We are the joint purchasing office of several municipal waste services, and we buy by open tender for their loader-crane trucks. The crews load mixed scrap metal and need a hydraulic orange-peel grapple, complete with everything that turns it and hangs it from the boom.

1. Quantity: 150 a year. Price: at most €10,000 each.
2. Payload: 2,000 kg. Own mass, all included: at most 450 kg.
3. Open, at least 1,400 mm between opposite tips. To enter our truck bodies, the open grapple must turn within a 2,000 mm circle.
4. Lowest point, at any tine position: at most 1,550 mm below the upper pin it hangs on.
5. Each tip closes with at least 7.5 kN at 200 bar, friction included. On an uneven piece, every tine must press.
6. The crane gives two functions at 200 bar, with relief at 250 bar: 50 l/min to close, 35 l/min to open, 15 l/min to turn. Closing and opening take at most 3 s each. Rotation is endless, at 30 rpm.
7. The boom is a steel box, open at its end, 90 x 90 mm inside with 20 mm corner radii. Under its end we provide a cut-out and a welding frame, 110 mm wide and 122 mm long. The four crane lines arrive inside, G3/8.
8. The grapple hangs plumb with the boom anywhere from straight down to 55° above level, and swings 40° to each side.
9. If the supply fails or a crane hose bursts, the tines stay shut on the load.
10. Scrap must not reach the piston rods or the hoses at the tines.
11. Duty: outdoors, -20 to +40 °C, 1,000 hours a year at 60 grips an hour, for eight years.
12. Our depots do the repairs with hand tools, a press and welding sets. Seals, fasteners, fittings and grease points must follow published standards, so that we can buy them from anyone.

## Design

**What the numbers ask for**

The hanging load is 2,000 kg of scrap and some 380 kg of grapple, 23 kN. I double it for jerks, to 47 kN. The tines see worse: a driver will close one open tine against something that doesn't move, with the crane at its 250 bar relief. That case sizes the pins below; the tines' sections still have to be worked out for it before release.

**How many tines, and where the cylinders go**

Every tine must press on an uneven piece, so one central cylinder with links is out: the first tine to touch would stop the rest. I give each tine its own cylinder and feed them in parallel, so each closes until it meets scrap.

Three tines would leave 1,370 mm between neighbouring tips when open. Four bring that to 1,120 mm. Five would need 5 x 0.567 l of oil to close, which takes 3.4 s at 50 l/min and misses the 3 s. Four take 2.27 l and 2.7 s.

The usual place for a cylinder is upright between body and tine. With its lower pin level with the hinge, a cylinder 419 mm between pins and its eye would reach 449 mm above the hinge. The body I draw needs 245 mm. The extra 204 mm would put the lowest point at 1,612 mm, over the limit, and the rod would stand among the scrap. So the cylinder lies level inside the tine, which becomes a box. Its base pin is 48 mm outward of the hinge and 159 mm above it; its knee pin is 467 mm outward at the same height.

Those 419 mm are just enough for the 182 mm stroke. With the cylinder fully in, the gland's outer face is 379 mm from the base pin, the rod eye has a 30 mm radius, and 10 mm is left between them. The stroke turns the tine by 69°, until opposite tips stand some 23 mm apart.

**Bore, grip and pins**

Pushing closes the tine, so the whole piston gives the grip. A 63 mm bore pushes with 62 kN at 200 bar. The lever is 159 mm open and 114 mm shut, its shortest. At the shut tip, 729 mm from the hinge, that is 62.3 x 114 / 729 = 9.7 kN, or 8.6 kN if pins and seals take 12%. A 50 mm bore would give 6.1 kN before friction, which is too little. A 70 mm bore would take 3.4 s to close.

At 250 bar the push is 78 kN. An open tine then presses square to the tip's face with 78 x 159 / 403 = 31 kN, and the hinge carries both, 109 kN.

I take each pin as held one diameter deep in its bosses. The 30 mm cylinder pins then bend with 39 kN x 32.5 mm over 2,620 mm³, 483 MPa. A 25 mm pin would see about 770 MPa, above the yield of some 750 MPa, so 30 mm stays. The 40 mm hinge pin sees 344 MPa. All pins are 42CrMo4, turned, induction-hardened and ground, and run in case-hardened, greased bushes with a wiper at each outer end.

**Plate or casting**

At 600 tines a year, cast steel is thinkable. But a casting this size wants walls of about 12 mm where I need 8 and 10. That adds roughly 15 kg a tine and takes the grapple to about 440 kg, and the patterns must be paid for. Laser-cut plate needs only files and a welding fixture, so the price aim settles it.

The same aim decides the steel. Only what scrap rubs hardest is 450 HB wear plate: side plates (10 mm), shell (8 mm, rolled to a 220 mm radius), back strip, wear pad and tip. Cover, belly plate, rib and gussets are S355. The tip is cut from 50 mm plate and milled on its flanks and back. The belly plate laps 25 mm onto the shell and closes the box from below. A notch in the wear pad drains it.

**The body and its oil**

Eight 12 mm cheeks stand in slots between a top and a bottom plate, and carry the pins in turned bosses. Each pair of bosses is welded on a ground mandrel, so the bores need no machining afterwards. The manifold must go in after the body is welded and painted. With its long elbows it reaches 100 mm from the axis, so the top opening gets a radius of 106 mm.

That opening is wider than the rotator's bolt circle of 173 mm. An adapter bridges it: a 20 mm pad welded on a 10 mm disc. Six M16 screws pass up through disc, pad and flange, so the grapple hangs on their heads as well as on the weld. Eight M12 bolts hold the disc to the body.

A counterbalance cartridge in the manifold locks the closing side. A steel pipe brings each cylinder's rod port back to its base, so both hoses end behind the tine's box and run inside the body.

**Turning and hanging**

I buy the rotator; at 150 a year, developing a vane motor can't fit the price. It is a 6 t unit of 450 cm³ with two oil ways through its shaft, so no hose winds up. With about 1.5 l/min lost in its gaps, 15 l/min gives 30 rpm. It gives about 1,300 Nm at 200 bar after friction. If the load is taken as a drum of 0.9 m diameter, 200 kgm², it gets up to speed in about half a second.

Above it are two free pins at right angles, so the grapple hangs plumb and puts little bending into the boom. The upper pin is 40 mm and sees 150 MPa under the doubled load; the lower is 30 mm and sees about 295 MPa. The upper swing runs from 45° back to 120° forward, which serves a boom from 10° past straight down to 65° above level. The lower swings 45° to each side. Both end on steel. The boom nose uses the same bosses, and the link the same bushes, as the tine hinges, which saves set-ups and spares.

The crane's hoses start from a tapped plate inside the boom's end and hang in a loop long enough for the whole upper swing.

**Building and repairing it**

The body is welded first, then the manifold goes in from above. Each tine is welded as a box, its hinge tube bored, and its bushes pressed in. Each cylinder is pinned into its tine at the knee. The tine is then hung on its hinge pin, and the base pin joins the cylinder to the body. Rotator and adapter are bolted together and then onto the body, and link and nose follow. One cross bolt holds each pin, so a tine comes off with hand tools. There are 14 grease nipples to DIN 71412.

**Check against the brief**

- Price: not costed; it has to be, against the €10,000, before release. Plate tines, limited wear steel, the bought rotator and the shared bosses and bushes serve it.
- Payload: met by calculation for the cylinders and the hanging pins; the welds are to be tested. A quarter of it on each shut tip asks 0.96 kNm of a cylinder that gives 6.2 kNm after friction.
- Mass: estimated at 380 kg for 450, to be tested on the scale.
- Opening: met, 1,586 mm for 1,400. Turning circle: met, 1,738 mm over the backs for 2,000.
- Lowest point: met, 1,408 mm as the tips pass under their hinges and 1,382 mm shut, for 1,550.
- Grip: met by calculation, 8.6 kN for 7.5; friction to be tested. Every tine presses: met.
- Times: met at the crane's full flow, 2.7 s to close and 2.3 s to open, for 3 s; to be tested with cold oil. Rotation: endless, met; 30 rpm to be tested, as it depends on the leakage.
- Boom fit: met, a 110 x 122 mm plate for the frame and an 80 x 86 mm hose plate inside the 90 mm box. Swings: met, 65° above level for 55°, and 45° to each side for 40°.
- Held load: met for a lost supply and a burst crane hose, as the load asks 27 bar of a valve set to 250.
- Shielding: met for large scrap, missed for small pieces, which can fall in beside the cylinder where the box is open on top, over both cylinder pins. Covers that follow the cylinder must close both openings; their clearance over the whole stroke has to be worked out. Two feed hoses also pass outside, between rotator and body, in guards.
- Duty: to be tested, above all the welds and the cylinder pins, whose fatigue over 480,000 grips must first be worked out.
- Repair: met with the depots' tools, as pins are bolted, bushes pressed in and tips welded. Standards: met for fasteners, fittings, grease nipples and the main cylinder seals, but not for the pin wipers and the rotator's own seals. The pin wipers must become rod wipers to ISO 6195, with the 30 mm pins' diameter and the bushes' seats and flanges worked out to suit. Question to the buyer: may the rotator's seals come as its maker's kit? Tips and wear pads are welded, so renewing them means gouging and preheating.

A burst branch hose behind the counterbalance valve would empty all four cylinders and drop the load. So each cylinder must carry its own counterbalance valve on its base, at the price of three more; the room for them has to be worked out.

Two weak spots stay open. A tine that is prised open gives way at 250 bar, about 12 kN at a shut tip. The link has no damper, so the driver has to steady the load. Can the buyer work with both? If not, valve and tines must be sized for more, and the link needs swing brakes.

The model that follows has none of the new valves, covers and wipers yet. All three hold up its release, the wipers too: they need thicker flanges on the bushes, and hinges and cylinder eyes have only 1 mm to spare.

design.py (build123d, millimetres) builds the pieces and their assembly, and ends with product, the parts list, where each made piece names the folder of its shop programs. Its other words: bodies: what moves as one, the first standing still; joins: how the copies of a body hold; joints: a tree, each at 0 in the pose drawn; stops: copies that meet at the end of a range; loops: pins that close a linkage; followers: pushed along until they touch; springs: their two ends; cables: drawn only; order: each copy with the way it comes from, and how far; show: about six seconds of the product at work; stands: false if it is held, hung or bolted down; mounted: what a wall, door or bench holds; part_of: the larger machine; digs: goes into the ground; carries: the load of its use; yearly: how many are made in a year; spec: the ratings, loads, sizes and flows of such a product; drives: what moves each axis; tools: tool points with their payload. Part 1 of 3:

FILE: design.py
"""Four-tine orange-peel scrap grapple for a truck loader crane, with its rotator, swing link and boom nose."""

from math import acos, asin, atan2, cos, degrees, hypot, pi, radians, sin, sqrt, tan

from build123d import *


# ---------------------------------------------------------------- axes
BAYS = (-45, 45, 135, 225)  # where the tines stand round the body
HINGE_R, HINGE_Z = 207, 435  # tine and cheek sizes are taken from the hinge: x outward, z up
BASE_PIN, KNEE_PIN = (48, 159), (467, 159)
STROKE = 182  # from open until the tips all but meet
LINK_PIN_Z, BOOM_PIN_Z = 995, 1105
SWING = 45  # to each side on the link's lower pin, and back on the upper, with the boom 10 past upright
LUFF = 120  # forward on the upper pin: the boom, drawn 55 down, may rise to 65 up with the grapple plumb
BAR, MOST_BAR, TINE_FLOW = 200, 250, 50  # working and relief pressure, and l/min to close all four tines

# ---------------------------------------------------------------- fits
RUN, SLIP = 0.06, 0.4  # off a turned spigot; round one that is welded in a cut hole
BOSS_PLAY = 0.2  # on the bore of a boss or leg: each pair is welded on a ground mandrel, which holds it in line to this
PIN_PLAY, PRESS = 0.1, 0.06  # off a pin; on a bush, whose bore closes by 0.035 as it is pressed in
SEAL_PLAY, SEAL_SQUEEZE = 0.2, 0.2  # a seal is this much shorter than its groove, and this share thicker
LEAD, ROOT_RADIUS = 1, 0.8  # lead-in chamfers; fillets at the shoulders of hardened pieces
HINGE_PIN_D, EYE_PIN_D = 40, 30
CENTRE_D = 6  # turning centres in the pins' ends
M8_HOLE, M10_HOLE, M12_HOLE, M16_HOLE = 8.5, 10.5, 13.5, 17.5
PORT_D, PORT_PITCH, PORT_DEPTH, PORT_DRILL_DEPTH = 16.66, 1.337, 13, 17  # G3/8, ISO 228
PORT_DRILL, PORT_CORE, PORT_MOUTH_D, SPOT_FACE_D, SPOT_FACE, OIL_D = 15, (15.25, 16), 17.4, 28, 1, 8  # ISO 1179-1; the core is bored to this diameter and depth
NIPPLE_D, NIPPLE_PITCH, NIPPLE_THREAD = 8, 1, 10  # M8 x 1, DIN 71412
STRAP_LOOP, STRAP_W, STRAP_T, STRAP_RISE = 14, 4, 1.2, 55  # a nipple cap's strap, which a guard bends up
GREASE_LEAD, GREASE_FLOOR, GREASE_DEPTH = 12, 1.5, 0.7  # the helical groove in each bush

# ---------------------------------------------------------------- tine
BOX_HALF, SIDE_T = 57, 10
INSIDE = BOX_HALF - SIDE_T
ROOT_R, ROOT_ARC, TOE = 45, (-34, -233), (63, -35)
BACK_CENTRE, BACK_R, BACK_SUNK, BACK_T, BACK_ARC = (229, -140), 431, 12, 6, (42, -12)
REAR_EDGE = [(83, 117), (114, 142), (122, 177), (172, 238)]
KNEE_CORNER, KNEE_R, KNEE_NOTCH = (523, 220), 48, 45
UNDER_EDGE = [(143, 5), (103, -12)]
SHELL_CENTRE, SHELL_R, SHELL_T, SHELL_ARC = (380, -162), 220, 8, (102, -3)
SHELL_LEAD, SHELL_TAIL, BOX_END = 100, 252, 118  # straights before and after the roll; where the box ends on the latter
SHELL_MID = SHELL_R - SHELL_T / 2
SHELL_ROLL = SHELL_MID * radians(SHELL_ARC[0] - SHELL_ARC[1])
# The shell's edge: length in the flat from the start of the roll, and half width.
SHELL_EDGE = [(-SHELL_LEAD, 61), (69, 119), (224, 265), (339, 232), (483, 167), (SHELL_ROLL + SHELL_TAIL, 14)]
COVER_T, COVER_AT, COVER_LENGTH, COVER_SLOPE, COVER_NOTCH_R, COVER_NOTCH = 6, (183, 215), 288, -2, 38, (24, 46)
BELLY_T, BELLY_LENGTH, BELLY_LAP = 8, 218, 25  # laps on the shell, carries its pull on toward the hinge tube, and shuts the box against scrap
RIB_LENGTH, RIB_TAB, VENT_D, VENT_AT = 52, (12, 26), 10, (16, 20)  # the rib lies between the gussets, which cover its tabs and the vents
GUSSET_T, GUSSET_R, GUSSET_ANGLE, GUSSET_SLOPE, GUSSET_RISE, GUSSET_FLANK = 5, 10, 28.5, 26, 56, 93
PAD_T, PAD_LENGTH, PAD_TILT = 12, 65.5, 16  # it spans from the back strip to the tip
DRAIN_D = 16  # a notch in the pad, at the box's lowest point
TIP_LENGTH, TIP_ROOT, TIP_POINT = 143, (170, 100, 46), (18, 10)  # root: width below and on top, height; point: width, height
TIP_LAND, TIP_EDGE_R, TIP_PLATE = 5, 6, 50
TUBE_D, TUBE_SPIGOT_D, TUBE_HALF, TUBE_BEVEL = 72, 68, 53, 3  # the bevel takes the weld
HINGE_BUSH_D, HINGE_BUSH_LENGTH, HINGE_FLANGE_D, HINGE_WIPER_D = 50, 28, 58, 48
BUSH_FLANGE_T, PIN_WIPER_T = 6, 3  # on all bushes
KNEE_BOSS_D, KNEE_SPIGOT_D, KNEE_BOSS_LENGTH, KNEE_BOLT_Y, KNEE_BOLT_TURN, KNEE_PIN_HALF = 50, 45, 27, 72, 70, 98
EYE_GAP = 39  # half the room between the bosses at a cylinder's eye

# ---------------------------------------------------------------- body
CHEEK_Y, CHEEK_T, CHEEK_INNER_R = 60, 12, 95
CHEEK_OUT = CHEEK_Y + CHEEK_T
FLOOR_Z, ROOF_Z, PLATE_T = 385, 680, 10
CHEEK_FOOT_R, CHEEK_NOSE_R = HINGE_Z - FLOOR_Z, 38
ACCESS_AT, ACCESS_D = (-44, 106), 56
TAB_RADII, TAB_LENGTH, TAB_HEIGHT = (111, 171), 22, 7  # a cheek stands on two tabs, and carries the top plate on the inner one
STRIP_W, STRIP_T = 45, 8
STRIP_R = CHEEK_OUT * sqrt(2) + STRIP_W / 2
TOP_D, TOP_OPENING_D, BOTTOM_D, NOTCH_R = 390, 212, 460, 193
BODY_BOLT_R, BODY_BOLTS = 172, 8
HINGE_BOSS_D, HINGE_SPIGOT_D, HINGE_BOSS_LENGTH, HINGE_BOLT_Z, HINGE_PIN_OUT = 65, 56, 33, 19, 14
BASE_BOSS_D, BASE_SPIGOT_D, BASE_LOCK_LENGTH, BASE_BOLT_Y, BASE_PIN_ENDS = 52, 45, 29, 89, (-90, 118)
ADAPTER_PAD_D, ADAPTER_PAD_T = 296, 20
DISC_BORE_D = 90  # clears the rotator's shaft nut
PAD_DOWEL_D, PAD_DOWEL_LENGTH, PAD_DOWEL_DEPTH, PAD_DOWEL_R, PAD_DOWEL_ANGLES = 10, 30, 12, 130, (45, 225)  # they locate pad, disc and top plate
FLANGE_Z = ROOF_Z + 2 * PLATE_T + ADAPTER_PAD_T
FEED_WIDTH, FEED_HEIGHT, FEED_LENGTH, FEED_R, FEED_Z, STANDPIPE_X, STANDPIPE_Y = 40, 30, 60, 172, 645, 44, 16
FEED_PORT_Y, FEED_WAY_D = 25, 12  # from the cheek, which leaves a spanner room
STANDPIPE_D, STANDPIPE_HEIGHT, STANDPIPE_SPIGOT_D, STANDPIPE_SPIGOT, STANDPIPE_BORE = 22, 58, 16, 5, 10
STANDPIPE_THREAD, STANDPIPE_PITCH = 14, 1.5
TAIL_HEIGHT, TAIL_BEND, TAIL_LENGTH, TAIL_TURNS = 30, 18, 42, (160, 72)
MANIFOLD_SIDE, MANIFOLD_HEIGHT, MANIFOLD_CORNER, MANIFOLD_SCREW_AT = 90, 100, 12, 30
MANIFOLD_SCREWS = [(k * MANIFOLD_SCREW_AT, k * MANIFOLD_SCREW_AT) for k in (1, -1)]
OPEN_LEVEL, INLET_LEVEL, CLOSE_LEVEL = 70, 45, 20
INLET_R, INLETS = 40, ((315, OPEN_LEVEL), (135, INLET_LEVEL))  # opening, closing: the corner, and the level of its plugged drilling
PLUG_D, PLUG_DEPTH = 10, 9
# The valve's three-way cavity, M20 x 1.5, stepped as in ISO 7789: diameter and depth of each step
VALVE_THREAD_D, VALVE_PITCH, VALVE_THREAD, VALVE_NOSE_D = 20, 1.5, 15, 12
VALVE_SEAT, VALVE_CORE, VALVE_LANDS, LAND_LEAD = (21.5, 3), (18.5, 37), ((17, 61), (15.5, 72)), 0.55
VALVE_RINGS = {"neck": (17.3, 2.4, 1.5), "pilot": (14, 1.8, 43.5), "nose": (12.5, 1.8, 66.5)}  # bore, cord, depth

# ---------------------------------------------------------------- cylinder: stations from the base pin, as it stands open
BORE, ROD_D, BARREL_D = 63, 40, 75
SEAM_ROOT_D, SEAM_BEVEL = 65, 3  # a 60 degree vee, welded right through onto the base's spigot
OPEN_LENGTH = KNEE_PIN[0] - BASE_PIN[0]
EYE_D, EYE_WIDTH, EYE_BUSH_D, EYE_FLANGE_D, EYE_BUSH_LENGTH = 60, 64, 40, 50, 24
PIN_WIPER_D = 38
GUARD_D, GUARD_BORE, GUARD_TOP, EYE_FLAT = 30, 24, 42, 27
NECK_D, NECK_END, CAP_SHOULDER, BARREL_START, CAP_END = 52, 32, 42, 85, 95
RECESS_D, RECESS_FLOOR, BASE_PORT_AT, PORT_TURN, PORT_FLAT, PORT_FLAT_W = 40, 48, 62, 28, 35, 30
PISTON_LENGTH, PISTON_PLAY, ROD_SPIGOT_D, ROD_THREAD_D, ROD_THREAD = 40, 0.4, 24, 20, 30
NUT_SEAT_BORE, NUT_SEAT_LENGTH = 21, 6  # the piston's bore closes in under its nut: M20, ISO 273 fine
GLAND_SEAT, GLAND_HEAD, GLAND_NOSE, GLAND_NOSE_D, GLAND_BORE = 50, 12, 10, 56, 40.6  # the rod runs on the wear ring, clear of the bore
# The piston ends its stroke on the base and on the gland, so the oil's full force stays inside the cylinder.
PISTON_AT, GLAND_AT = CAP_END, CAP_END + PISTON_LENGTH + STROKE
BARREL_END = GLAND_AT + GLAND_SEAT
GLAND_THREAD_D, GLAND_PITCH, GLAND_THREAD, SPANNER_HOLE_D, SPANNER_HOLE_R = 66, 1.5, 20, 6, 31
ROD_PORT_AT, PORT_BOSS_D, PORT_NECK_D, PORT_BOSS_FOOT, PORT_BOSS_HEIGHT = GLAND_AT + 4, 22, 14, 36, 26
# A steel pipe brings the rod port back to the base, so that both hoses end behind the tine's box
PIPE_D, PIPE_SOCKET, PIPE_BLOCK_SIDE, PIPE_BLOCK_LENGTH, PIPE_FLAT_AT, PIPE_FLAT_W = 12, 5, 30, 44, 57, 40
PIPE_R, PIPE_START = PORT_FLAT + PIPE_BLOCK_SIDE / 2, NECK_END + PIPE_BLOCK_LENGTH - PIPE_SOCKET
PIPE_LENGTH = ROD_PORT_AT - PORT_BOSS_D / 2 + PIPE_SOCKET - PIPE_START
# Seal grooves, ISO 7425 and ISO 5597: start, width, floor diameter
PISTON_RING_GROOVES, PISTON_SEAL_GROOVE = [(4, 9.7, 60), (26.3, 9.7, 60)], (17.9, 4.2, 52)
GLAND_RING_GROOVE, BUFFER_GROOVE, ROD_SEAL_GROOVE, WIPER_SEAT = (3, 25, 43), (31, 4.2, 50.7), (40, 8, 50), (57, 5, 50)
GLAND_O_GROOVE, BACKUP_T, ROD_O_GROOVE = (16, 5.4, 58.3), 1.4, (-14, 3.3, 20)

# ---------------------------------------------------------------- rotator: heights from its flange
FLANGE_D, FLANGE_T, FLANGE_BOLT_R, FLANGE_BOLTS, FLANGE_BOLT_TURN, PILOT_D, PILOT = 205, 14, 86.5, 6, 30, 80, 20  # six M16 on PCD 173
FOOT_HUB_D, FOOT_HUB_TOP, FOOT_PORT_R, FOOT_PORT_Z, FOOT_TURN = 110, 55, 88, 40, 30
CASE_D, LIP_D, LIP_Z, HOUSING_Z, RING_Z, HEAD_Z, DECK_Z = 172, 156, 58, 68, 124, 168, 198
RING_D, RING_SEAMS, TIE_R, TIES, TIE_TURN, TIE_SEAT_Z, TIE_DEPTH = 141, (135, 145), 76, 10, 7, 89, 24
TIE_HEAD_BORE, WINDOW_SIZE, NOTCH_SIZE = 17, (19, 24, 16), (6, 24, 14)  # deep, wide, high
LUG_WIDTH, LUG_R, LUG_FOOT, LUG_SHOULDER, LUG_GAP, LUG_BLEND, LUG_EDGE_R = 73, 37, 64, 50, 3, 9, 4
PANEL_SIZE, PANEL_DEPTH, LUG_BUSH_X, LUG_NIPPLE_UP = (40, 76), 8, 32.5, 16
LUG_Z = LINK_PIN_Z - FLANGE_Z
BLOCK_X, BLOCK_HALF, BLOCK_Z, RISER_AT, CREST_X, CREST_TOP = -92, 36, (188, 216), (-78, 20), -60, 226
MOTOR_PORT_ANGLE, MOTOR_PORT_R, MOTOR_PORT_Z, MOTOR_BOSS_D = 135, 87, 212, 29
SHAFT_D, JOURNAL_D, JOURNAL_TOP, DRILLING_X, WAY_D, FOOT_CROSS_D, UNION_CROSS_D = 60, 40, 230, 9, 9, 8.5, 10
UNION_LEVELS, SHAFT_SEAL_LEVELS, FOOT_LEVELS, FOOT_SEAL_LEVELS, UNION_SEAL_W = (198, 216), (189, 207, 225), (28, 43), (20.5, 35.5, 50.5), 4
DUST_SEAL_SEAT, PRESSURE_GROOVE, LOWER_BUSH, UPPER_BUSH = (LIP_Z, 5, 70), (67, 4.2, 71), (77, 20, 65), (HEAD_Z + 1, 15, 44)  # start, length, outside
SEAT_D, SPLINE_TOP, SPLINE_TEETH, SPLINE_TIP_D, SPLINE_ROOT_D = 55, 16, 26, 54.6, 50.6  # DIN 5480 W55 x 2
NUT_THREAD_D, NUT_PITCH, SHAFT_NUT_D, SHAFT_NUT_T, SHAFT_END = 50, 1.5, 70, 11, -36  # KM10
TAB_WASHER_D, TAB_WASHER_TABS_D, TAB_WASHER_T, LOCK_SLOT_W, LOCK_SLOT_DEPTH = 61, 74, 1.25, 6, 2.5  # MB10
CAM_MINOR, CAM_MAJOR, CAM_DWELL, CAM_RAMP = 47, 62, 72, 45
OIL_GAP = 0.03  # ground: round and over the rotor, where it parts pressure from return; all gaps pass about 1.5 l/min at 200 bar
KIDNEY_R, KIDNEY_W, GALLERY_Z, GALLERY_RADII, GALLERY_W = 50, 8, 186, (43, 60), 7
VANES, VANE_T, VANE_HEIGHT, SLOT_FLOOR, SPRING_D, SPRING_POCKET, SPRING_PITCH = 5, 8, 26, 19, 5, 18, 13
DOWEL_D, DOWEL_R, DOWEL_DEPTH = 8, 56, 9
THRUST_D, THRUST_T, THRUST_Z, THRUST_ROLLER = 85, 17, 97, 7.5  # roller thrust bearing 81112
CASE_RING, CASE_GROOVE_DEPTH = (130, 2), 1.55  # O-ring bore and cord

# ---------------------------------------------------------------- swing link and boom nose
HUB_WIDTH, HUB_T, HUB_TANG_X = 80, 60, 56
HUB_DROP = BOOM_PIN_Z - LINK_PIN_Z - LUG_R - LUG_GAP
LEG_T, LEG_R, LEG_DROP = 20, 36, 16.6
LEG_HALF, LEG_TOP = HUB_T / 2 - 4, BOOM_PIN_Z - LINK_PIN_Z - LEG_DROP
LEG_BEVEL, LEG_BEVEL_R, LEG_BEVEL_END = 8, 9.5, 46  # a bevel down each edge takes the weld to the hub, and runs out in a cone at the hub's underside
LEG_BEVEL_X = LEG_HALF - LEG_BEVEL + LEG_BEVEL_R
LINK_HALF = HUB_WIDTH / 2 + LEG_T
LINK_HEAD_D, LINK_HEAD_T, COLLAR_D, COLLAR_T = 40, 6, 45, 24
LINK_END_PLAY = 2  # under the pin's head, so that the cross bolt goes in however wide the link is welded
NOSE_ANGLE, NOSE_Y, NOSE_R, NOSE_LENGTH, NOSE_BOLT_TURN = 145, 37.5, 52, 133, -45
NOSE_EDGE = [(0, -38), (70, -36), (NOSE_LENGTH, -44), (NOSE_LENGTH, 56), (60, 40), (0, 40)]
WEB_START = 43
BOOM_PLATE_W, BOOM_PLATE_ENDS = 110, (-64, 58)
HOSE_PLATE_AT, HOSE_PLATE_LENGTH, HOSE_PLATE_W, COUPLING_X, COUPLING_Y = -50, 86, 80, (26, 66), 20

# ---------------------------------------------------------------- hose ends
END_LENGTH, ELBOW_STEM, LONG_STEM, ELBOW_NOSE = 42, 22, 46, 40
CONE_D, CONE_PITCH, CONE_THREAD, ADAPTER_LENGTH, FERRULE = 18, 1.5, 11, 19, 26  # ISO 8434-1 size 12L
SQUARE_TAIL, SLANT_TAIL, MOTOR_TAIL_TURN = (90, 25, 46), (45, 16, 42), 20  # angle, rise to the bend, length after it


# ================================================================ geometry that several pieces share
def polar(r, angle, centre=(0, 0)):
    return centre[0] + r * cos(radians(angle)), centre[1] + r * sin(radians(angle))


def turned(point, angle):
    return polar(hypot(*point), degrees(atan2(point[1], point[0])) + angle)


def on_shell(s, depth=0):
    """The point s along the shell and depth under its outside, and the angle of its normal."""
    rolled = min(max(s, 0), SHELL_ROLL)
    angle = SHELL_ARC[0] - degrees(rolled / SHELL_MID)
    return polar(s - rolled, angle - 90, polar(SHELL_R - depth, angle, SHELL_CENTRE)), angle


def shell_edges():
    """One side of the shell's outline, laid flat."""
    root, hollow, corner, belly, shoulder, point = SHELL_EDGE
    return [Edge.make_three_point_arc(root, hollow, corner), Edge.make_three_point_arc(corner, belly, shoulder), Edge.make_line(shoulder, point)]


def gusset_ends(w):
    """Where a gusset's inner face, w down its flank, meets the side plate and the shell, along the ridge."""
    slope, out, wide = radians(GUSSET_SLOPE), (GUSSET_R - w) / sqrt(2), (GUSSET_R + w) / sqrt(2)
    return -out * tan(slope), (SHELL_R + GUSSET_RISE + out * cos(slope) - sqrt(SHELL_R**2 - wide**2)) / sin(slope)


def gusset_flank():
    """A flank's corners: x along the ridge, y down from the bend."""
    (plate, shell), (_, middle), (plate_end, shell_end) = (gusset_ends(w) for w in (0, GUSSET_FLANK / 2, GUSSET_FLANK))
    return (plate, 0), (plate_end, GUSSET_FLANK), (shell_end, GUSSET_FLANK), (middle, GUSSET_FLANK / 2), (shell, 0)


def cam_lift(angle):
    """Radius of the path of a vane's round nose in the rotator's cam ring."""
    off = abs((angle + 90) % 180 - 90)
    fall = min(max((off - CAM_DWELL / 2) / CAM_RAMP, 0), 1)
    return CAM_MAJOR - VANE_T / 2 - (CAM_MAJOR - CAM_MINOR) * (1 - cos(pi * fall)) / 2


def spread(length):
    """The angle at the hinge between base pin and knee pin, with the cylinder at this length."""
    base, knee = hypot(*BASE_PIN), hypot(*KNEE_PIN)
    return acos((base**2 + knee**2 - length**2) / (2 * base * knee))


def band(centre, r, t, arc):
    """Section of a plate of thickness t that is rolled to the outside radius r."""
    with BuildSketch() as section:
        with BuildLine():
            outer, inner = (CenterArc(centre, radius, arc[0], arc[1] - arc[0]) for radius in (r, r - t))
            Line(outer @ 0, inner @ 0)
            Line(outer @ 1, inner @ 1)
        make_face()
    return section.sketch


def lathe_section(*points):
    """Half section (diameter, z) of a round piece."""
    with BuildSketch(Plane.XZ) as section:
        Polygon(*[(d / 2, z) for d, z in points], align=None)
    return section.sketch


def ring(bore, outside, start, length):
    return lathe_section((bore, start), (outside, start), (outside, start + length), (bore, start + length))


def led_bore(d, bottom, top, lead=LEAD):
    """Section points of a through bore with a lead-in at each end, from the top down."""
    return [(d + 2 * lead, top), (d, top - lead), (d, bottom + lead), (d + 2 * lead, bottom)]


def drilling(start, end, d):
    """A straight hole from one point to another."""
    way = Vector(end) - Vector(start)
    return Solid.make_cylinder(d / 2, way.length, Plane(origin=start, z_dir=way))


def drilled(start, way, d, depth):
    """A blind hole that ends in the drill's point."""
    point = d / 2 / tan(radians(59))
    with BuildPart() as hole:
        revolve(lathe_section((0, 0), (d, 0), (d, depth), (0, depth + point)), Axis.Z)
    return Plane(origin=start, z_dir=way) * hole.part


def port(start, way):
    """A blind G3/8 port with its entry chamfer."""
    with BuildPart() as tapped:
        revolve(lathe_section((0, 0), (PORT_MOUTH_D, 0), (PORT_D, (PORT_MOUTH_D - PORT_D) / 2), (PORT_D, PORT_DEPTH), (PORT_CORE[0], PORT_DEPTH), PORT_CORE, (0, PORT_CORE[1])), Axis.Z)
    return [Plane(origin=start, z_dir=way) * tapped.part, drilled(start, way, PORT_DRILL, PORT_DRILL_DEPTH)]


def tab(length, height):
    """Stands on y = 0, with a lead-in at each corner."""
    with BuildSketch() as outline:
        Rectangle(length, height, align=(Align.CENTER, Align.MIN))
        chamfer(outline.vertices().group_by(Axis.Y)[-1], LEAD)
    return outline.sketch


def cut(*tools):
    for tool in tools:
        add(tool, mode=Mode.SUBTRACT)


def flat_bar(length, width, t):
    with BuildPart() as bar:
        with BuildSketch():
            Rectangle(length, width, align=(Align.MIN, Align.CENTER))
        extrude(amount=t)
    return bar.part


def corners(sketch, *points):
    return [sketch.vertices().sort_by_distance((*point, 0))[0] for point in points]


def round_edge(piece, d, z):
    return piece.edges().filter_by(GeomType.CIRCLE).filter_by(lambda edge: hypot(edge.radius - d / 2, edge.arc_center.Z - z) < 0.001)


ON_BASE = (Align.CENTER, Align.CENTER, Align.MIN)


# ================================================================ tine
RIB_FOOT = polar(SHELL_R, GUSSET_ANGLE, SHELL_CENTRE)


def make_side_plate():
    shell_end, end_angle = on_shell(SHELL_ROLL + BOX_END)
    back_end = Edge.make_circle(BACK_R, Plane((*BACK_CENTRE, 0))).intersect(Edge.make_line(shell_end, polar(BACK_R / 2, end_angle, shell_end)))[0]
    notch = polar(BACK_R, KNEE_NOTCH, BACK_CENTRE)
    seat = [on_shell(0)[0], on_shell(-SHELL_LEAD - SLIP)[0], on_shell(-SHELL_LEAD - 4, SHELL_T - 2)[0]]
    with BuildPart() as plate:
        with BuildSketch() as outline:
            with BuildLine():
                root = CenterArc((0, 0), ROOT_R, ROOT_ARC[1], ROOT_ARC[0] - ROOT_ARC[1])
                Polyline(root @ 0, *REAR_EDGE, KNEE_CORNER, notch)
                RadiusArc(notch, Vector(back_end), BACK_R)
                Polyline(Vector(back_end), shell_end, on_shell(SHELL_ROLL)[0])
                RadiusArc(on_shell(SHELL_ROLL)[0], seat[0], -SHELL_R)
                Polyline(*seat, *UNDER_EDGE, TOE, root @ 1)
            make_face()
            fillet(corners(outline, KNEE_CORNER), KNEE_R)
            fillet(corners(outline, *REAR_EDGE, *UNDER_EDGE), 30)
            Circle((TUBE_SPIGOT_D + SLIP) / 2, mode=Mode.SUBTRACT)
            with Locations(KNEE_PIN):
                Circle((KNEE_SPIGOT_D + SLIP) / 2, mode=Mode.SUBTRACT)
            with Locations(Location(RIB_FOOT, GUSSET_ANGLE)):
                with Locations((RIB_TAB[0] + RIB_TAB[1] / 2, 0)):
                    Rectangle(RIB_TAB[1] + SLIP, BELLY_T + SLIP, mode=Mode.SUBTRACT)
                with Locations(VENT_AT):
                    Circle(VENT_D / 2, mode=Mode.SUBTRACT)  # vents the hollow under the gusset
        extrude(amount=SIDE_T)
    return plate.part


def make_shell():
    def across_shell(s, half):
        (x, z), angle = on_shell(s)
        normal = Vector(cos(radians(angle)), 0, sin(radians(angle)))
        return Face.make_rect(4 * SHELL_T, 2 * half, Plane((x, 0, z), x_dir=normal, z_dir=normal.cross(Vector(0, 1, 0))))

    stations = (-SHELL_LEAD, 0, SHELL_ROLL, SHELL_ROLL + SHELL_TAIL)
    with BuildPart() as outline:
        for edge in shell_edges():
            loft([across_shell(p.X, p.Y) for p in (edge @ (k / 16) for k in range(17))], clean=False)
    with BuildPart() as shell:
        with BuildSketch(Plane.XZ):
            add(band(SHELL_CENTRE, SHELL_R, SHELL_T, SHELL_ARC))
            for a, b in (stations[:2], stations[2:]):
                Polygon(on_shell(a, SHELL_T)[0], on_shell(b, SHELL_T)[0], on_shell(b)[0], on_shell(a)[0], align=None)
        extrude(amount=2 * SHELL_R, both=True)
        add(outline.part, mode=Mode.INTERSECT)
    return shell.part


def make_back_strip():
    with BuildPart() as strip:
        with BuildSketch(Plane.XZ):
            add(band((0, 0), BACK_R - BACK_SUNK, BACK_T, BACK_ARC))
        extrude(amount=INSIDE, both=True)
    return strip.part


def make_cover():
    with BuildPart() as cover:
        with BuildSketch():
            Rectangle(COVER_LENGTH, 2 * INSIDE, align=(Align.MIN, Align.CENTER))
            for end, depth in zip((0, COVER_LENGTH), COVER_NOTCH):
                with Locations((end, 0)):
                    if depth > COVER_NOTCH_R:
                        SlotOverall(2 * depth, 2 * COVER_NOTCH_R, mode=Mode.SUBTRACT)
                    else:
                        with Locations((depth - COVER_NOTCH_R, 0)):
                            Circle(COVER_NOTCH_R, mode=Mode.SUBTRACT)
        extrude(amount=COVER_T)
    return cover.part


def make_belly_plate():
    return flat_bar(BELLY_LENGTH, 2 * INSIDE, BELLY_T)


def make_rib():
    """With the hinge tube, it spaces and clocks the two side plates."""
    with BuildPart() as rib:
        with BuildSketch():
            Rectangle(RIB_LENGTH, 2 * INSIDE, align=(Align.MIN, Align.CENTER))
            with Locations(*[Location((RIB_TAB[0] + RIB_TAB[1] / 2, side * INSIDE), 90 - 90 * side) for side in (-1, 1)]):
                add(tab(RIB_TAB[1], TAB_HEIGHT))
            with Locations((RIB_LENGTH / 2, 0)):
                Circle(VENT_D / 2, mode=Mode.SUBTRACT)
        extrude(amount=BELLY_T)
    return rib.part


def make_wear_pad():
    with BuildPart() as pad:
        with BuildSketch():
            Rectangle(PAD_LENGTH, 2 * INSIDE, align=(Align.MIN, Align.CENTER))
            with Locations((PAD_LENGTH, 0)):
                Circle(DRAIN_D / 2, mode=Mode.SUBTRACT)
        extrude(amount=PAD_T)
    return pad.part


def make_gusset():
    """Folded square about x; the ridge points up."""
    plate, plate_end, shell_end, middle, shell = gusset_flank()
    with BuildPart() as gusset:
        with BuildSketch(Plane.YZ.offset(plate[0])):
            add(band((0, 0), GUSSET_R + GUSSET_T, GUSSET_T, (135, 45)))
        extrude(amount=shell[0] - plate[0])
        with BuildSketch(Plane((0, *polar(GUSSET_R, 45)), x_dir=(1, 0, 0), z_dir=(0, 1, 1))):
            with BuildLine():
                Polyline(shell, plate, plate_end, shell_end)
                ThreePointArc(shell_end, middle, shell)
            make_face()
        flank = extrude(amount=GUSSET_T, dir=(0, 1, 1))
        mirror(flank, Plane.XZ)
    return gusset.part


def tip_blank():
    """Lies with z = 0 on the shell and points along x."""
    below, point_width = TIP_ROOT[0], TIP_POINT[0]
    with BuildPart() as blank:
        with BuildSketch():
            Polygon((0, -below / 2), (TIP_LENGTH, -point_width / 2), (TIP_LENGTH, point_width / 2), (0, below / 2), align=None)
        extrude(amount=TIP_PLATE)
    return blank.part


def tip_facets():
    """The two flanks and the back, each with its normal pointing out."""
    (below, on_top, height), (point_width, point_height) = TIP_ROOT, TIP_POINT
    flanks = []
    for side in (-1, 1):
        foot, point, crest = Vector(0, side * below / 2, TIP_LAND), Vector(TIP_LENGTH, side * point_width / 2, TIP_LAND), Vector(0, side * on_top / 2, height)
        flanks.append(Plane(crest, z_dir=(crest - foot).cross(point - foot) * side))
    return *flanks, Plane((0, 0, height), z_dir=(height - point_height, 0, TIP_LENGTH))


def make_tip():
    """Of through-hardened wear plate, like the shell that it is welded on."""
    with BuildPart() as tip:
        add(tip_blank())
        for facet in tip_facets():
            split(bisect_by=facet, keep=Keep.BOTTOM)
        fillet(tip.edges().filter_by(lambda edge: edge.length > TIP_LENGTH).sort_by(Axis.Z)[-2:], TIP_EDGE_R)
    return tip.part


def hinge_tube_section():
    outside = [(TUBE_SPIGOT_D - 2 * TUBE_BEVEL, TUBE_HALF), (TUBE_SPIGOT_D, TUBE_HALF - TUBE_BEVEL), (TUBE_SPIGOT_D, INSIDE), (TUBE_D, INSIDE)]
    return [(d, -z) for d, z in outside] + outside[::-1], led_bore(HINGE_BUSH_D, -TUBE_HALF, TUBE_HALF)


def make_hinge_tube():
    outside, bore = hinge_tube_section()
    with BuildPart() as tube:
        revolve(lathe_section(*outside, *bore), Axis.Z)
        cut(drilling((0, 0, 0), (TUBE_D, 0, 0), NIPPLE_D))
    return tube.part


# ================================================================ bosses, pins and bushes
def boss_section(bore, spigot_d, spigot, d, length):
    """A boss whose shoulder lies on z = 0, with its spigot below."""
    outside = [(spigot_d - 2 * LEAD, -spigot), (spigot_d, LEAD - spigot), (spigot_d, 0), (d, 0), (d, length - LEAD), (d - 2 * LEAD, length)]
    return outside, led_bore(bore + BOSS_PLAY, -spigot, length)


HINGE_BOSS = (HINGE_PIN_D, HINGE_SPIGOT_D, CHEEK_T, HINGE_BOSS_D, HINGE_BOSS_LENGTH)
KNEE_BOSS = (EYE_PIN_D, KNEE_SPIGOT_D, BOX_HALF - EYE_GAP, KNEE_BOSS_D, KNEE_BOSS_LENGTH)
BASE_BOSS = (EYE_PIN_D, BASE_SPIGOT_D, CHEEK_T + LEAD, BASE_BOSS_D, CHEEK_Y - EYE_GAP)
BASE_LOCK_BOSS = (EYE_PIN_D, BASE_SPIGOT_D, CHEEK_T + BASE_LOCK_LENGTH, BASE_BOSS_D, CHEEK_Y - EYE_GAP)


def boss(sizes, *holes):
    outside, bore = boss_section(*sizes)
    with BuildPart() as piece:
        revolve(lathe_section(*outside, *bore), Axis.Z)
        cut(*holes)
    return piece.part


def cross_hole(z, d, reach=HINGE_BOSS_D):
    return drilling((0, -reach, z), (0, reach, z), d)


def make_hinge_boss():
    return boss(HINGE_BOSS)


def make_hinge_lock_boss():
    return boss(HINGE_BOSS, cross_hole(HINGE_BOLT_Z, M10_HOLE))


def make_knee_boss():
    return boss(KNEE_BOSS)


def make_knee_lock_boss():
    return boss(KNEE_BOSS, cross_hole(KNEE_BOLT_Y - BOX_HALF, M8_HOLE))


def make_base_boss():
    return boss(BASE_BOSS)


def make_base_lock_boss():
    return boss(BASE_LOCK_BOSS, cross_hole(CHEEK_Y - BASE_BOLT_Y, M8_HOLE))


def pin_sizes(plate_out):
    end = plate_out + HINGE_BOSS_LENGTH + HINGE_PIN_OUT
    return HINGE_PIN_D - PIN_PLAY, -end, end, plate_out + HINGE_BOLT_Z, M10_HOLE


# Diameter, the two ends, the cross hole's place and size.
HINGE_PIN, BOOM_PIN = pin_sizes(CHEEK_OUT), pin_sizes(NOSE_Y + CHEEK_T)
BASE_PIN_SIZES = (EYE_PIN_D - PIN_PLAY, *BASE_PIN_ENDS, BASE_BOLT_Y, M8_HOLE)
KNEE_PIN_SIZES = (EYE_PIN_D - PIN_PLAY, -KNEE_PIN_HALF, KNEE_PIN_HALF, KNEE_BOLT_Y, M8_HOLE)
LINK_PIN_SIZES = (EYE_PIN_D - PIN_PLAY, -LINK_HALF - LINK_END_PLAY, LINK_HALF + COLLAR_T + 3, LINK_HALF + COLLAR_T / 2, M8_HOLE)
PIN_LEAD, CENTRE_DEPTH = 2, CENTRE_D / 2 / tan(radians(30))


def pin(d, start, end, hole_z, hole_d, head=None):
    if head:
        tail = [(head[0] - 2 * LEAD, start - head[1]), (head[0], start - head[1] + LEAD), (head[0], start), (d, start)]
    else:
        tail = [(d - 2 * PIN_LEAD, start), (d, start + PIN_LEAD)]
    back = tail[0][1]
    with BuildPart() as piece:
        revolve(lathe_section((0, back + CENTRE_DEPTH), (CENTRE_D, back), *tail, (d, end - PIN_LEAD), (d - 2 * PIN_LEAD, end), (CENTRE_D, end), (0, end - CENTRE_DEPTH)), Axis.Z)
        if head:
            fillet(round_edge(piece, d, start), ROOT_RADIUS)
        cut(cross_hole(hole_z, hole_d))
    return piece.part


def make_hinge_pin():
    return pin(*HINGE_PIN)


def make_boom_pin():
    return pin(*BOOM_PIN)


def make_base_pin():
    return pin(*BASE_PIN_SIZES)


def make_knee_pin():
    return pin(*KNEE_PIN_SIZES)


def make_link_pin():
    return pin(*LINK_PIN_SIZES, head=(LINK_HEAD_D, LINK_HEAD_T))


# Bore, seat, length in the seat, flange, wiper.
HINGE_BUSH = (HINGE_PIN_D, HINGE_BUSH_D, HINGE_BUSH_LENGTH, HINGE_FLANGE_D, HINGE_WIPER_D)
EYE_BUSH = (EYE_PIN_D, EYE_BUSH_D, EYE_BUSH_LENGTH, EYE_FLANGE_D, PIN_WIPER_D)
WIPER_FLOOR = BUSH_FLANGE_T - PIN_WIPER_T


def bush_section(bore, seat, length, flange_d, wiper_d):
    d, top = seat + PRESS, BUSH_FLANGE_T
    outside = [(d - 2 * LEAD, -length), (d, 2 * LEAD - length), (d, 0), (flange_d, 0), (flange_d, top - LEAD / 2), (flange_d - LEAD, top)]
    return outside, [(wiper_d + LEAD, top), (wiper_d, top - LEAD / 2), (wiper_d, WIPER_FLOOR), *led_bore(bore, -length, WIPER_FLOOR, LEAD / 2)]


def revolved(section):
    with BuildPart() as piece:
        revolve(lathe_section(*section[0], *section[1]), Axis.Z)
    return piece.part


def grease_turn(bore):
    """One turn of the groove, from +x at z = 0."""
    floor, half, flank = bore + 2 * GREASE_DEPTH, GREASE_FLOOR / 2, GREASE_DEPTH + LEAD / 2
    with BuildPart() as groove:
        section = lathe_section((floor, -half), (floor, half), (floor - 2 * flank, half + flank), (floor - 2 * flank, -half - flank))
        sweep(section, path=Edge.make_helix(GREASE_LEAD, GREASE_LEAD, bore / 2), is_frenet=True)
    return groove.part


def bush(bore, seat, length, flange_d, wiper_d):
    """Grease from the gap between a pair winds out through the loaded side, and purges past the wiper."""
    turn = grease_turn(bore)
    with BuildPart() as piece:
        add(revolved(bush_section(bore, seat, length, flange_d, wiper_d)))
        fillet(round_edge(piece, seat + PRESS, 0), ROOT_RADIUS)
        fillet(round_edge(piece, wiper_d, WIPER_FLOOR), 0.5)
        cut(*[Pos(0, 0, z) * turn for z in range(BUSH_FLANGE_T - GREASE_LEAD, -length - GREASE_LEAD - 3, -GREASE_LEAD)])
    return piece.part


def make_hinge_bush():
    return bush(*HINGE_BUSH)


def make_eye_bush():
    return bush(*EYE_BUSH)


# ================================================================ body
def make_cheek():
    inner, roof = CHEEK_INNER_R - HINGE_R, ROOF_Z - HINGE_Z
    shoulder = (TOP_D / 2 - 10 - HINGE_R, roof)
    span, way = hypot(*BASE_PIN), degrees(atan2(BASE_PIN[1], BASE_PIN[0]))
    front = way - 90 + degrees(asin((CHEEK_FOOT_R - CHEEK_NOSE_R) / span))
    reach = (shoulder[0] - BASE_PIN[0], shoulder[1] - BASE_PIN[1])
    brow = degrees(atan2(reach[1], reach[0])) - 90 + degrees(asin(CHEEK_NOSE_R / hypot(*reach)))
    with BuildPart() as cheek:
        with BuildSketch():
            with BuildLine():
                foot = CenterArc((0, 0), CHEEK_FOOT_R, -90, front + 90)
                nose = CenterArc(BASE_PIN, CHEEK_NOSE_R, front, brow - front)
                Line(foot @ 1, nose @ 0)
                Polyline(nose @ 1, shoulder, (inner, roof), (inner, -CHEEK_FOOT_R), foot @ 0)
            make_face()
            with Locations((TAB_RADII[0] - HINGE_R, roof), *[Location((r - HINGE_R, -CHEEK_FOOT_R), 180) for r in TAB_RADII]):
                add(tab(TAB_LENGTH, TAB_HEIGHT))
            for at, d in (((0, 0), HINGE_SPIGOT_D + SLIP), (BASE_PIN, BASE_SPIGOT_D + SLIP), (ACCESS_AT, ACCESS_D)):
                with Locations(at):
                    Circle(d / 2, mode=Mode.SUBTRACT)
        extrude(amount=CHEEK_T)
    return cheek.part


def make_corner_strip():
    return flat_bar(ROOF_Z - FLOOR_Z, STRIP_W, STRIP_T)


def cheek_slots(radii, turn):
    with BuildSketch() as slots:
        with PolarLocations(0, len(BAYS), turn), Locations(*[(r, side * (CHEEK_Y + CHEEK_T / 2)) for r in radii for side in (-1, 1)]):
            Rectangle(TAB_LENGTH + SLIP, CHEEK_T + SLIP)
    return slots.sketch


def make_bottom_plate():
    """Each notch clears a tine's toes."""
    with BuildPart() as plate:
        with BuildSketch():
            Circle(BOTTOM_D / 2)
            with PolarLocations(NOTCH_R, len(BAYS)):
                Rectangle(CHEEK_Y, 2 * CHEEK_Y, align=(Align.MIN, Align.CENTER), mode=Mode.SUBTRACT)
            cut(cheek_slots(TAB_RADII, 0))
        extrude(amount=PLATE_T)
        with Locations(*[(*place, PLATE_T) for place in MANIFOLD_SCREWS]):
            Hole(8 / 2)  # M8
    return plate.part


def bolted_ring(bore):
    """The top plate and the adapter's disc share their rim, bolt holes and dowel holes."""
    with BuildSketch() as outline:
        Circle(TOP_D / 2)
        Circle(bore / 2, mode=Mode.SUBTRACT)
        with PolarLocations(BODY_BOLT_R, BODY_BOLTS):
            Circle(M12_HOLE / 2, mode=Mode.SUBTRACT)
        with Locations(*[polar(PAD_DOWEL_R, angle) for angle in PAD_DOWEL_ANGLES]):
            Circle((PAD_DOWEL_D + SLIP) / 2, mode=Mode.SUBTRACT)
    return outline.sketch


def make_top_plate():
    with BuildPart() as plate:
        with BuildSketch():
            add(bolted_ring(TOP_OPENING_D))
            cut(cheek_slots(TAB_RADII[:1], BAYS[0]))
        extrude(amount=PLATE_T)
    return plate.part


FLANGE_BOLT_ANGLES = [FOOT_TURN + FLANGE_BOLT_TURN + k * 360 / FLANGE_BOLTS for k in range(FLANGE_BOLTS)]


def make_adapter_disc():
    """It backs the whole pad, and the flange's screws clamp both, so that the grapple hangs on their heads as well as on the pad's weld."""
    with BuildPart() as disc:
        extrude(bolted_ring(DISC_BORE_D), amount=PLATE_T)
        with Locations((0, 0, PLATE_T)), PolarLocations(FLANGE_BOLT_R, FLANGE_BOLTS, FLANGE_BOLT_ANGLES[0]):
            Hole(M16_HOLE / 2)
    return disc.part


def make_adapter_pad():
    with BuildPart() as pad:
        Cylinder(ADAPTER_PAD_D / 2, ADAPTER_PAD_T, align=ON_BASE)
        with Locations((0, 0, ADAPTER_PAD_T)):
            CounterSinkHole(PILOT_D / 2, PILOT_D / 2 + LEAD, counter_sink_angle=90)
            with PolarLocations(FLANGE_BOLT_R, FLANGE_BOLTS, FLANGE_BOLT_ANGLES[0]):
                Hole(M16_HOLE / 2)
        cut(*[drilled((*polar(PAD_DOWEL_R, angle), 0), (0, 0, 1), PAD_DOWEL_D, PAD_DOWEL_DEPTH + 2) for angle in PAD_DOWEL_ANGLES])
    return pad.part


FEED_DROP = (FEED_HEIGHT + FEED_WAY_D) / 2


def make_feed_block():
    """Lies on its cheek at y = 0. A port in its inner end, and a seat for the standpipe on top."""
    mouth, top = (0, FEED_PORT_Y, 0), (STANDPIPE_X, STANDPIPE_Y, FEED_HEIGHT / 2)
    with BuildPart() as block:
        Box(FEED_LENGTH, FEED_WIDTH, FEED_HEIGHT, align=(Align.MIN, Align.MIN, Align.CENTER))
        cut(*port(mouth, (1, 0, 0)), drilled(mouth, (1, 0, 0), FEED_WAY_D, STANDPIPE_X + FEED_WAY_D / 2))
        cut(drilling(top, Vector(top) - (0, 0, FEED_DROP + LEAD), STANDPIPE_SPIGOT_D))
    return block.part


def make_far_feed_block():
    with BuildPart() as block:
        add(mirror(make_feed_block(), Plane.XZ, mode=Mode.PRIVATE))
    return block.part


def standpipe_section():
    """M22 x 1.5 with a 24 degree cone, ISO 8434-1 size 15L, on top."""
    d, top = STANDPIPE_SPIGOT_D - SLIP / 2, STANDPIPE_HEIGHT
    outside = [(d - LEAD, -STANDPIPE_SPIGOT), (d, LEAD / 2 - STANDPIPE_SPIGOT), (d, 0), (STANDPIPE_D, 0), (STANDPIPE_D, top - LEAD), (STANDPIPE_D - 2 * LEAD, top)]
    return outside, [(17.3, top), (15, top - 5.4), (15, top - 7), (STANDPIPE_BORE, top - 7), (STANDPIPE_BORE, -STANDPIPE_SPIGOT)]


def make_standpipe():
    return revolved(standpipe_section())


PLUG_R = (MANIFOLD_SIDE - MANIFOLD_CORNER) / sqrt(2)
SIDE_PORT_R = MANIFOLD_SIDE / 2 - SPOT_FACE
# Each land begins with a 60 degree cone for the valve's rings: its diameter, and the depth at which the cone starts.
LAND_CONES = [(VALVE_LANDS[0][0], VALVE_CORE[1]), (VALVE_LANDS[1][0], VALVE_LANDS[0][1])]


def valve_cavity():
    """Its mouth is at z = 0. Each cross hole opens into a step that is wider than the rings which pass it."""
    (seat_d, seat), down = VALVE_SEAT, (0, 0, -1)
    steps = [(0, 0), (seat_d + LEAD, 0), (seat_d, LEAD / 2), (seat_d, seat), (VALVE_THREAD_D, seat), (VALVE_THREAD_D, VALVE_THREAD), (VALVE_CORE[0], VALVE_THREAD), VALVE_CORE]
    for (d, start), land in zip(LAND_CONES, VALVE_LANDS):
        steps += [(d + 2 * LAND_LEAD, start), (d, start + LAND_LEAD / tan(radians(30))), land]
    nose_d, nose = VALVE_LANDS[1]
    with BuildPart() as cavity:
        revolve(lathe_section(*[(d, -depth) for d, depth in steps], (0, -nose)), Axis.Z)
        add(drilled((0, 0, 0), down, nose_d - 0.5, nose + 1))
        add(drilled((0, 0, 0), down, VALVE_NOSE_D, MANIFOLD_HEIGHT - CLOSE_LEVEL + OIL_D / 2))
    return cavity.part


def make_manifold():
    """Two crosses of drillings feed the four cylinders. The closing oil reaches the lower one through the holding valve, which the upper one pilots open."""
    top, down = MANIFOLD_HEIGHT, (0, 0, -1)
    with BuildPart() as block:
        with BuildSketch() as plan:
            Rectangle(MANIFOLD_SIDE, MANIFOLD_SIDE)
            chamfer(plan.vertices(), MANIFOLD_CORNER)
            with Locations(*MANIFOLD_SCREWS):
                Circle(M8_HOLE / 2, mode=Mode.SUBTRACT)
        extrude(amount=top)
        for level in (OPEN_LEVEL, CLOSE_LEVEL):
            for angle in (0, 90, 180, 270):
                mouth = (*polar(SIDE_PORT_R, angle), level)
                cut(drilling(mouth, (*polar(MANIFOLD_SIDE, angle), level), SPOT_FACE_D), *port(mouth, (*polar(-1, angle), 0)))
            for angle in (0, 90):
                cut(drilling((*polar(MANIFOLD_SIDE, angle), level), (*polar(-MANIFOLD_SIDE, angle), level), OIL_D))
        for angle, level in INLETS:
            mouth, plug = (*polar(INLET_R, angle), top), (*polar(PLUG_R, angle), level)
            cut(*port(mouth, down), drilled(mouth, down, OIL_D, top - level + 2))
            cut(drilled(plug, (*polar(-1, angle), 0), PLUG_D - 1, PLUG_R - 5), drilling(plug, (*polar(PLUG_R - PLUG_DEPTH, angle), level), PLUG_D))
        cut(Pos(0, 0, top) * valve_cavity())
    return block.part


# ================================================================ cylinder: z is its axis, x points down when it lies open
def eye_section():
    half = EYE_WIDTH / 2
    return [(EYE_D - 2 * LEAD, -half), (EYE_D, LEAD - half), (EYE_D, half - LEAD), (EYE_D - 2 * LEAD, half)], led_bore(EYE_BUSH_D, -half, half)


def make_eye():
    """The nipple stands on a flat, and greases the gap between the two bushes."""
    with BuildPart() as eye:
        add(revolved(eye_section()))
        with Locations((0, EYE_FLAT, 0)):
            Box(EYE_D, EYE_D, 2 * EYE_WIDTH, align=(Align.CENTER, Align.MIN, Align.CENTER), mode=Mode.SUBTRACT)
        cut(drilling((0, 0, 0), (0, EYE_D, 0), NIPPLE_D))
    return eye.part

def guard_section():
    height = GUARD_TOP - EYE_FLAT
    return [(GUARD_D, 0), (GUARD_D, height - LEAD / 2), (GUARD_D - LEAD, height)], [(GUARD_BORE, height), (GUARD_BORE, 0)]


def make_nipple_guard():
    return revolved(guard_section())


def saddle(z):
    return cross_hole(z, EYE_D, BARREL_D)


def saddle_horn(d):
    return sqrt(EYE_D**2 - d**2) / 2


def cap_section():
    d = BORE - SLIP / 2
    outside = [(NECK_D, saddle_horn(NECK_D) + LEAD), (NECK_D, NECK_END), (BARREL_D - 16, NECK_END), (BARREL_D, CAP_SHOULDER), (BARREL_D, BARREL_START - SEAM_BEVEL), (SEAM_ROOT_D, BARREL_START)]
    return outside + [(d, BARREL_START), (d, CAP_END - LEAD), (d - 2 * LEAD, CAP_END)], [(RECESS_D + 2 * LEAD, CAP_END), (RECESS_D, CAP_END - LEAD), (RECESS_D, RECESS_FLOOR)]


def base_flat(z, width):
    """A flat that is milled across the base, for its port or for the pipe's block."""
    return Solid.make_box(BARREL_D, BARREL_D, width, Plane((PORT_FLAT, -BARREL_D / 2, z - width / 2)))


def make_cylinder_base():
    outside, recess = cap_section()
    with BuildPart() as cap:
        revolve(lathe_section((0, outside[0][1]), *outside, *recess, (0, RECESS_FLOOR)), Axis.Z)
        cut(Rot(0, 0, PORT_TURN) * saddle(0), base_flat(BASE_PORT_AT, PORT_FLAT_W), Rot(0, 0, 2 * PORT_TURN) * base_flat(PIPE_FLAT_AT, PIPE_FLAT_W))
        cut(*port((PORT_FLAT, 0, BASE_PORT_AT), (-1, 0, 0)))
    return cap.part


def barrel_section():
    length = BARREL_END - BARREL_START
    thread = length - GLAND_THREAD - 4
    outside = [(SEAM_ROOT_D, 0), (BARREL_D, SEAM_BEVEL), (BARREL_D, length - LEAD / 2), (BARREL_D - LEAD, length)]
    return outside, [(GLAND_THREAD_D + LEAD, length), (GLAND_THREAD_D, length - LEAD / 2), (GLAND_THREAD_D, thread), (BORE, thread - 4), (BORE, 0)]


def make_barrel():
    at = ROD_PORT_AT - BARREL_START
    with BuildPart() as barrel:
        add(revolved(barrel_section()))
        cut(drilling((PORT_BOSS_FOOT, 0, at), (BARREL_D, 0, at), PORT_NECK_D), drilling((0, 0, at), (BARREL_D, 0, at), OIL_D))
    return barrel.part


PORT_BOSS_WAY = PIPE_R - PORT_BOSS_FOOT


def port_boss_outside():
    """Its neck sits in the barrel's seat, and the weld fills the bevel over it."""
    neck, top = PORT_NECK_D - SLIP / 2, PORT_BOSS_HEIGHT
    return [(neck - LEAD / 2, 0), (neck, LEAD / 4), (neck, 2), (PORT_BOSS_D, 6), (PORT_BOSS_D, top - LEAD), (PORT_BOSS_D - 2 * LEAD, top)]


def make_port_boss():
    side = Vector(PORT_BOSS_D / 2, 0, PORT_BOSS_WAY)
    with BuildPart() as boss:
        revolve(lathe_section((0, 0), *port_boss_outside(), (0, PORT_BOSS_HEIGHT)), Axis.Z)
        cut(drilling((0, 0, 0), (0, 0, PORT_BOSS_WAY + OIL_D / 2 + LEAD), OIL_D))
        cut(drilling(side, side - (PIPE_SOCKET, 0, 0), PIPE_D + SLIP / 2), drilling(side, (0, 0, PORT_BOSS_WAY), OIL_D - 1))
    return boss.part


def make_pipe():
    return plain_ring(OIL_D, PIPE_D, PIPE_LENGTH)


def make_pipe_block():
    end = PIPE_BLOCK_LENGTH
    with BuildPart() as block:
        Box(PIPE_BLOCK_SIDE, PIPE_BLOCK_SIDE, end, align=ON_BASE)
        cut(*port((0, 0, 0), (0, 0, 1)), drilling((0, 0, 0), (0, 0, end), OIL_D), drilling((0, 0, end - PIPE_SOCKET), (0, 0, end), PIPE_D + SLIP / 2))
    return block.part


ROD_SHOULDER = PISTON_AT + PISTON_LENGTH
ROD_LENGTH = OPEN_LENGTH - ROD_SHOULDER  # from the piston's shoulder to the knee pin
ROD_TAIL = -PISTON_LENGTH - ROD_THREAD + 2


def rod_outside():
    d, end = ROD_SPIGOT_D - RUN, ROD_LENGTH - saddle_horn(ROD_D) - LEAD
    tail = [(ROD_THREAD_D - 3, ROD_TAIL), (ROD_THREAD_D, ROD_TAIL + 1.5), (ROD_THREAD_D, 8 - PISTON_LENGTH), (d, 12 - PISTON_LENGTH)]
    return tail + [(d, 0), (ROD_D - 3, 0), (ROD_D, 4), (ROD_D, end)]


def make_rod():
    outside = rod_outside()
    start, width, floor = ROD_O_GROOVE
    with BuildPart() as rod:
        revolve(lathe_section((0, outside[0][1]), *outside, (0, outside[-1][1])), Axis.Z)
        revolve(ring(floor, ROD_D, start, width), Axis.Z, mode=Mode.SUBTRACT)
        cut(saddle(ROD_LENGTH))
    return rod.part


def piston_section():
    d = BORE - PISTON_PLAY
    spigot = [(ROD_SPIGOT_D + 2 * LEAD, PISTON_LENGTH), (ROD_SPIGOT_D, PISTON_LENGTH - LEAD), (ROD_SPIGOT_D, NUT_SEAT_LENGTH + ROD_SPIGOT_D - NUT_SEAT_BORE)]
    nut_seat = [(NUT_SEAT_BORE, NUT_SEAT_LENGTH), (NUT_SEAT_BORE, LEAD / 2), (NUT_SEAT_BORE + LEAD, 0)]
    return [(d - 2 * LEAD, 0), (d, LEAD), (d, PISTON_LENGTH - LEAD), (d - 2 * LEAD, PISTON_LENGTH)], spigot + nut_seat


def make_piston():
    with BuildPart() as piston:
        add(revolved(piston_section()))
        for start, width, floor in (*PISTON_RING_GROOVES, PISTON_SEAL_GROOVE):
            revolve(ring(floor, BORE, start, width), Axis.Z, mode=Mode.SUBTRACT)
    return piston.part


GLAND_LENGTH = GLAND_SEAT + GLAND_HEAD
GLAND_RELIEF = (GLAND_SEAT - 4, 4, BORE)


def gland_section():
    """The slim nose leaves the rod port open."""
    d, thread = BORE - 2 * RUN, GLAND_SEAT - GLAND_THREAD
    outside = [(GLAND_NOSE_D - 2 * LEAD, 0), (GLAND_NOSE_D, LEAD), (GLAND_NOSE_D, GLAND_NOSE), (d - 2 * LEAD, GLAND_NOSE), (d, GLAND_NOSE + 2), (d, thread), (GLAND_THREAD_D, thread + 1.5)]
    outside += [(GLAND_THREAD_D, GLAND_SEAT), (BARREL_D, GLAND_SEAT), (BARREL_D, GLAND_LENGTH - LEAD), (BARREL_D - 2 * LEAD, GLAND_LENGTH)]
    start, _, seat = WIPER_SEAT
    return outside, [(seat + LEAD, GLAND_LENGTH), (seat, GLAND_LENGTH - LEAD / 2), (seat, start), *led_bore(GLAND_BORE, 0, start, LEAD / 2)]


def make_gland():
    with BuildPart() as gland:
        add(revolved(gland_section()))
        for start, width, floor in (GLAND_O_GROOVE, GLAND_RELIEF):
            revolve(ring(floor, BARREL_D, start, width), Axis.Z, mode=Mode.SUBTRACT)
        for start, width, floor in (GLAND_RING_GROOVE, BUFFER_GROOVE, ROD_SEAL_GROOVE):
            revolve(ring(ROD_D, floor, start, width), Axis.Z, mode=Mode.SUBTRACT)
        for angle in (90, 270):
            cut(drilled((*polar(SPANNER_HOLE_R, angle), GLAND_LENGTH), (0, 0, -1), SPANNER_HOLE_D, SPANNER_HOLE_D))
    return gland.part


# ================================================================ swing link and boom nose
def hub_outline():
    """The tang over the right leg meets the nose's web at LUFF, before the hoses come taut."""
    r, flank, off, under = HUB_WIDTH / 2, NOSE_ANGLE - LUFF, -CHEEK_T / 2, 3 - LEG_DROP
    root = turned((sqrt(r**2 - off**2), off), flank)
    crest = (HUB_TANG_X, root[1] + (HUB_TANG_X - root[0]) * tan(radians(flank)))
    with BuildSketch() as outline:
        with BuildLine():
            Polyline((-r, 0), (-r, -HUB_DROP), (r, -HUB_DROP), (r, under), (HUB_TANG_X, under), crest, root)
            RadiusArc(root, (-r, 0), -r)
        make_face()
        fillet(corners(outline, root, (r, under)), 2)
    return outline.sketch


def make_link_hub():
    with BuildPart() as hub:
        extrude(hub_outline(), amount=HUB_T / 2, both=True)
        revolve(lathe_section((0, HUB_T / 2), *led_bore(HINGE_BUSH_D, -HUB_T / 2, HUB_T / 2), (0, -HUB_T / 2)), Axis.Z, mode=Mode.SUBTRACT)
        cut(drilling((0, 0, 0), (HUB_WIDTH, 0, 0), NIPPLE_D - NIPPLE_PITCH), drilling((HUB_TANG_X - NIPPLE_THREAD, 0, 0), (HUB_WIDTH, 0, 0), NIPPLE_D))
    return hub.part


def leg_outline():
    waist = BOOM_PIN_Z - LINK_PIN_Z - NOSE_R - 8
    with BuildSketch() as outline:
        with BuildLine():
            Polyline((LEG_R, 0), (LEG_HALF, waist), (LEG_HALF, LEG_TOP), (-LEG_HALF, LEG_TOP), (-LEG_HALF, waist), (-LEG_R, 0))
            CenterArc((0, 0), LEG_R, 180, 180)
        make_face()
    return outline.sketch


def make_link_leg():
    with BuildPart() as leg:
        extrude(leg_outline(), amount=LEG_T)
        with Locations((0, 0, LEG_T)):
            CounterSinkHole((EYE_PIN_D + BOSS_PLAY) / 2, (EYE_PIN_D + BOSS_PLAY) / 2 + LEAD, counter_sink_angle=90)
        for x in (-LEG_BEVEL_X, LEG_BEVEL_X):  # the weld bevels
            with BuildSketch(Plane.XZ.offset(-LEG_TOP)):
                Polygon((x - LEG_BEVEL_R, 0), (x + LEG_BEVEL_R, 0), (x, LEG_BEVEL_R), align=None)
            extrude(amount=LEG_TOP - LEG_BEVEL_END, mode=Mode.SUBTRACT)
            with Locations((x, LEG_BEVEL_END)):
                Cone(LEG_BEVEL_R, 0, LEG_BEVEL_R, align=(Align.CENTER, Align.CENTER, Align.MIN), mode=Mode.SUBTRACT)
    return leg.part


def collar_section():
    return [(COLLAR_D - 2 * LEAD, 0), (COLLAR_D, LEAD), (COLLAR_D, COLLAR_T - LEAD), (COLLAR_D - 2 * LEAD, COLLAR_T)], led_bore(EYE_PIN_D + BOSS_PLAY, 0, COLLAR_T)


def make_collar():
    """Welded to its leg, so that the cross bolt keeps the pin from turning."""
    with BuildPart() as collar:
        add(revolved(collar_section()))
        cut(cross_hole(COLLAR_T / 2, M8_HOLE))
    return collar.part
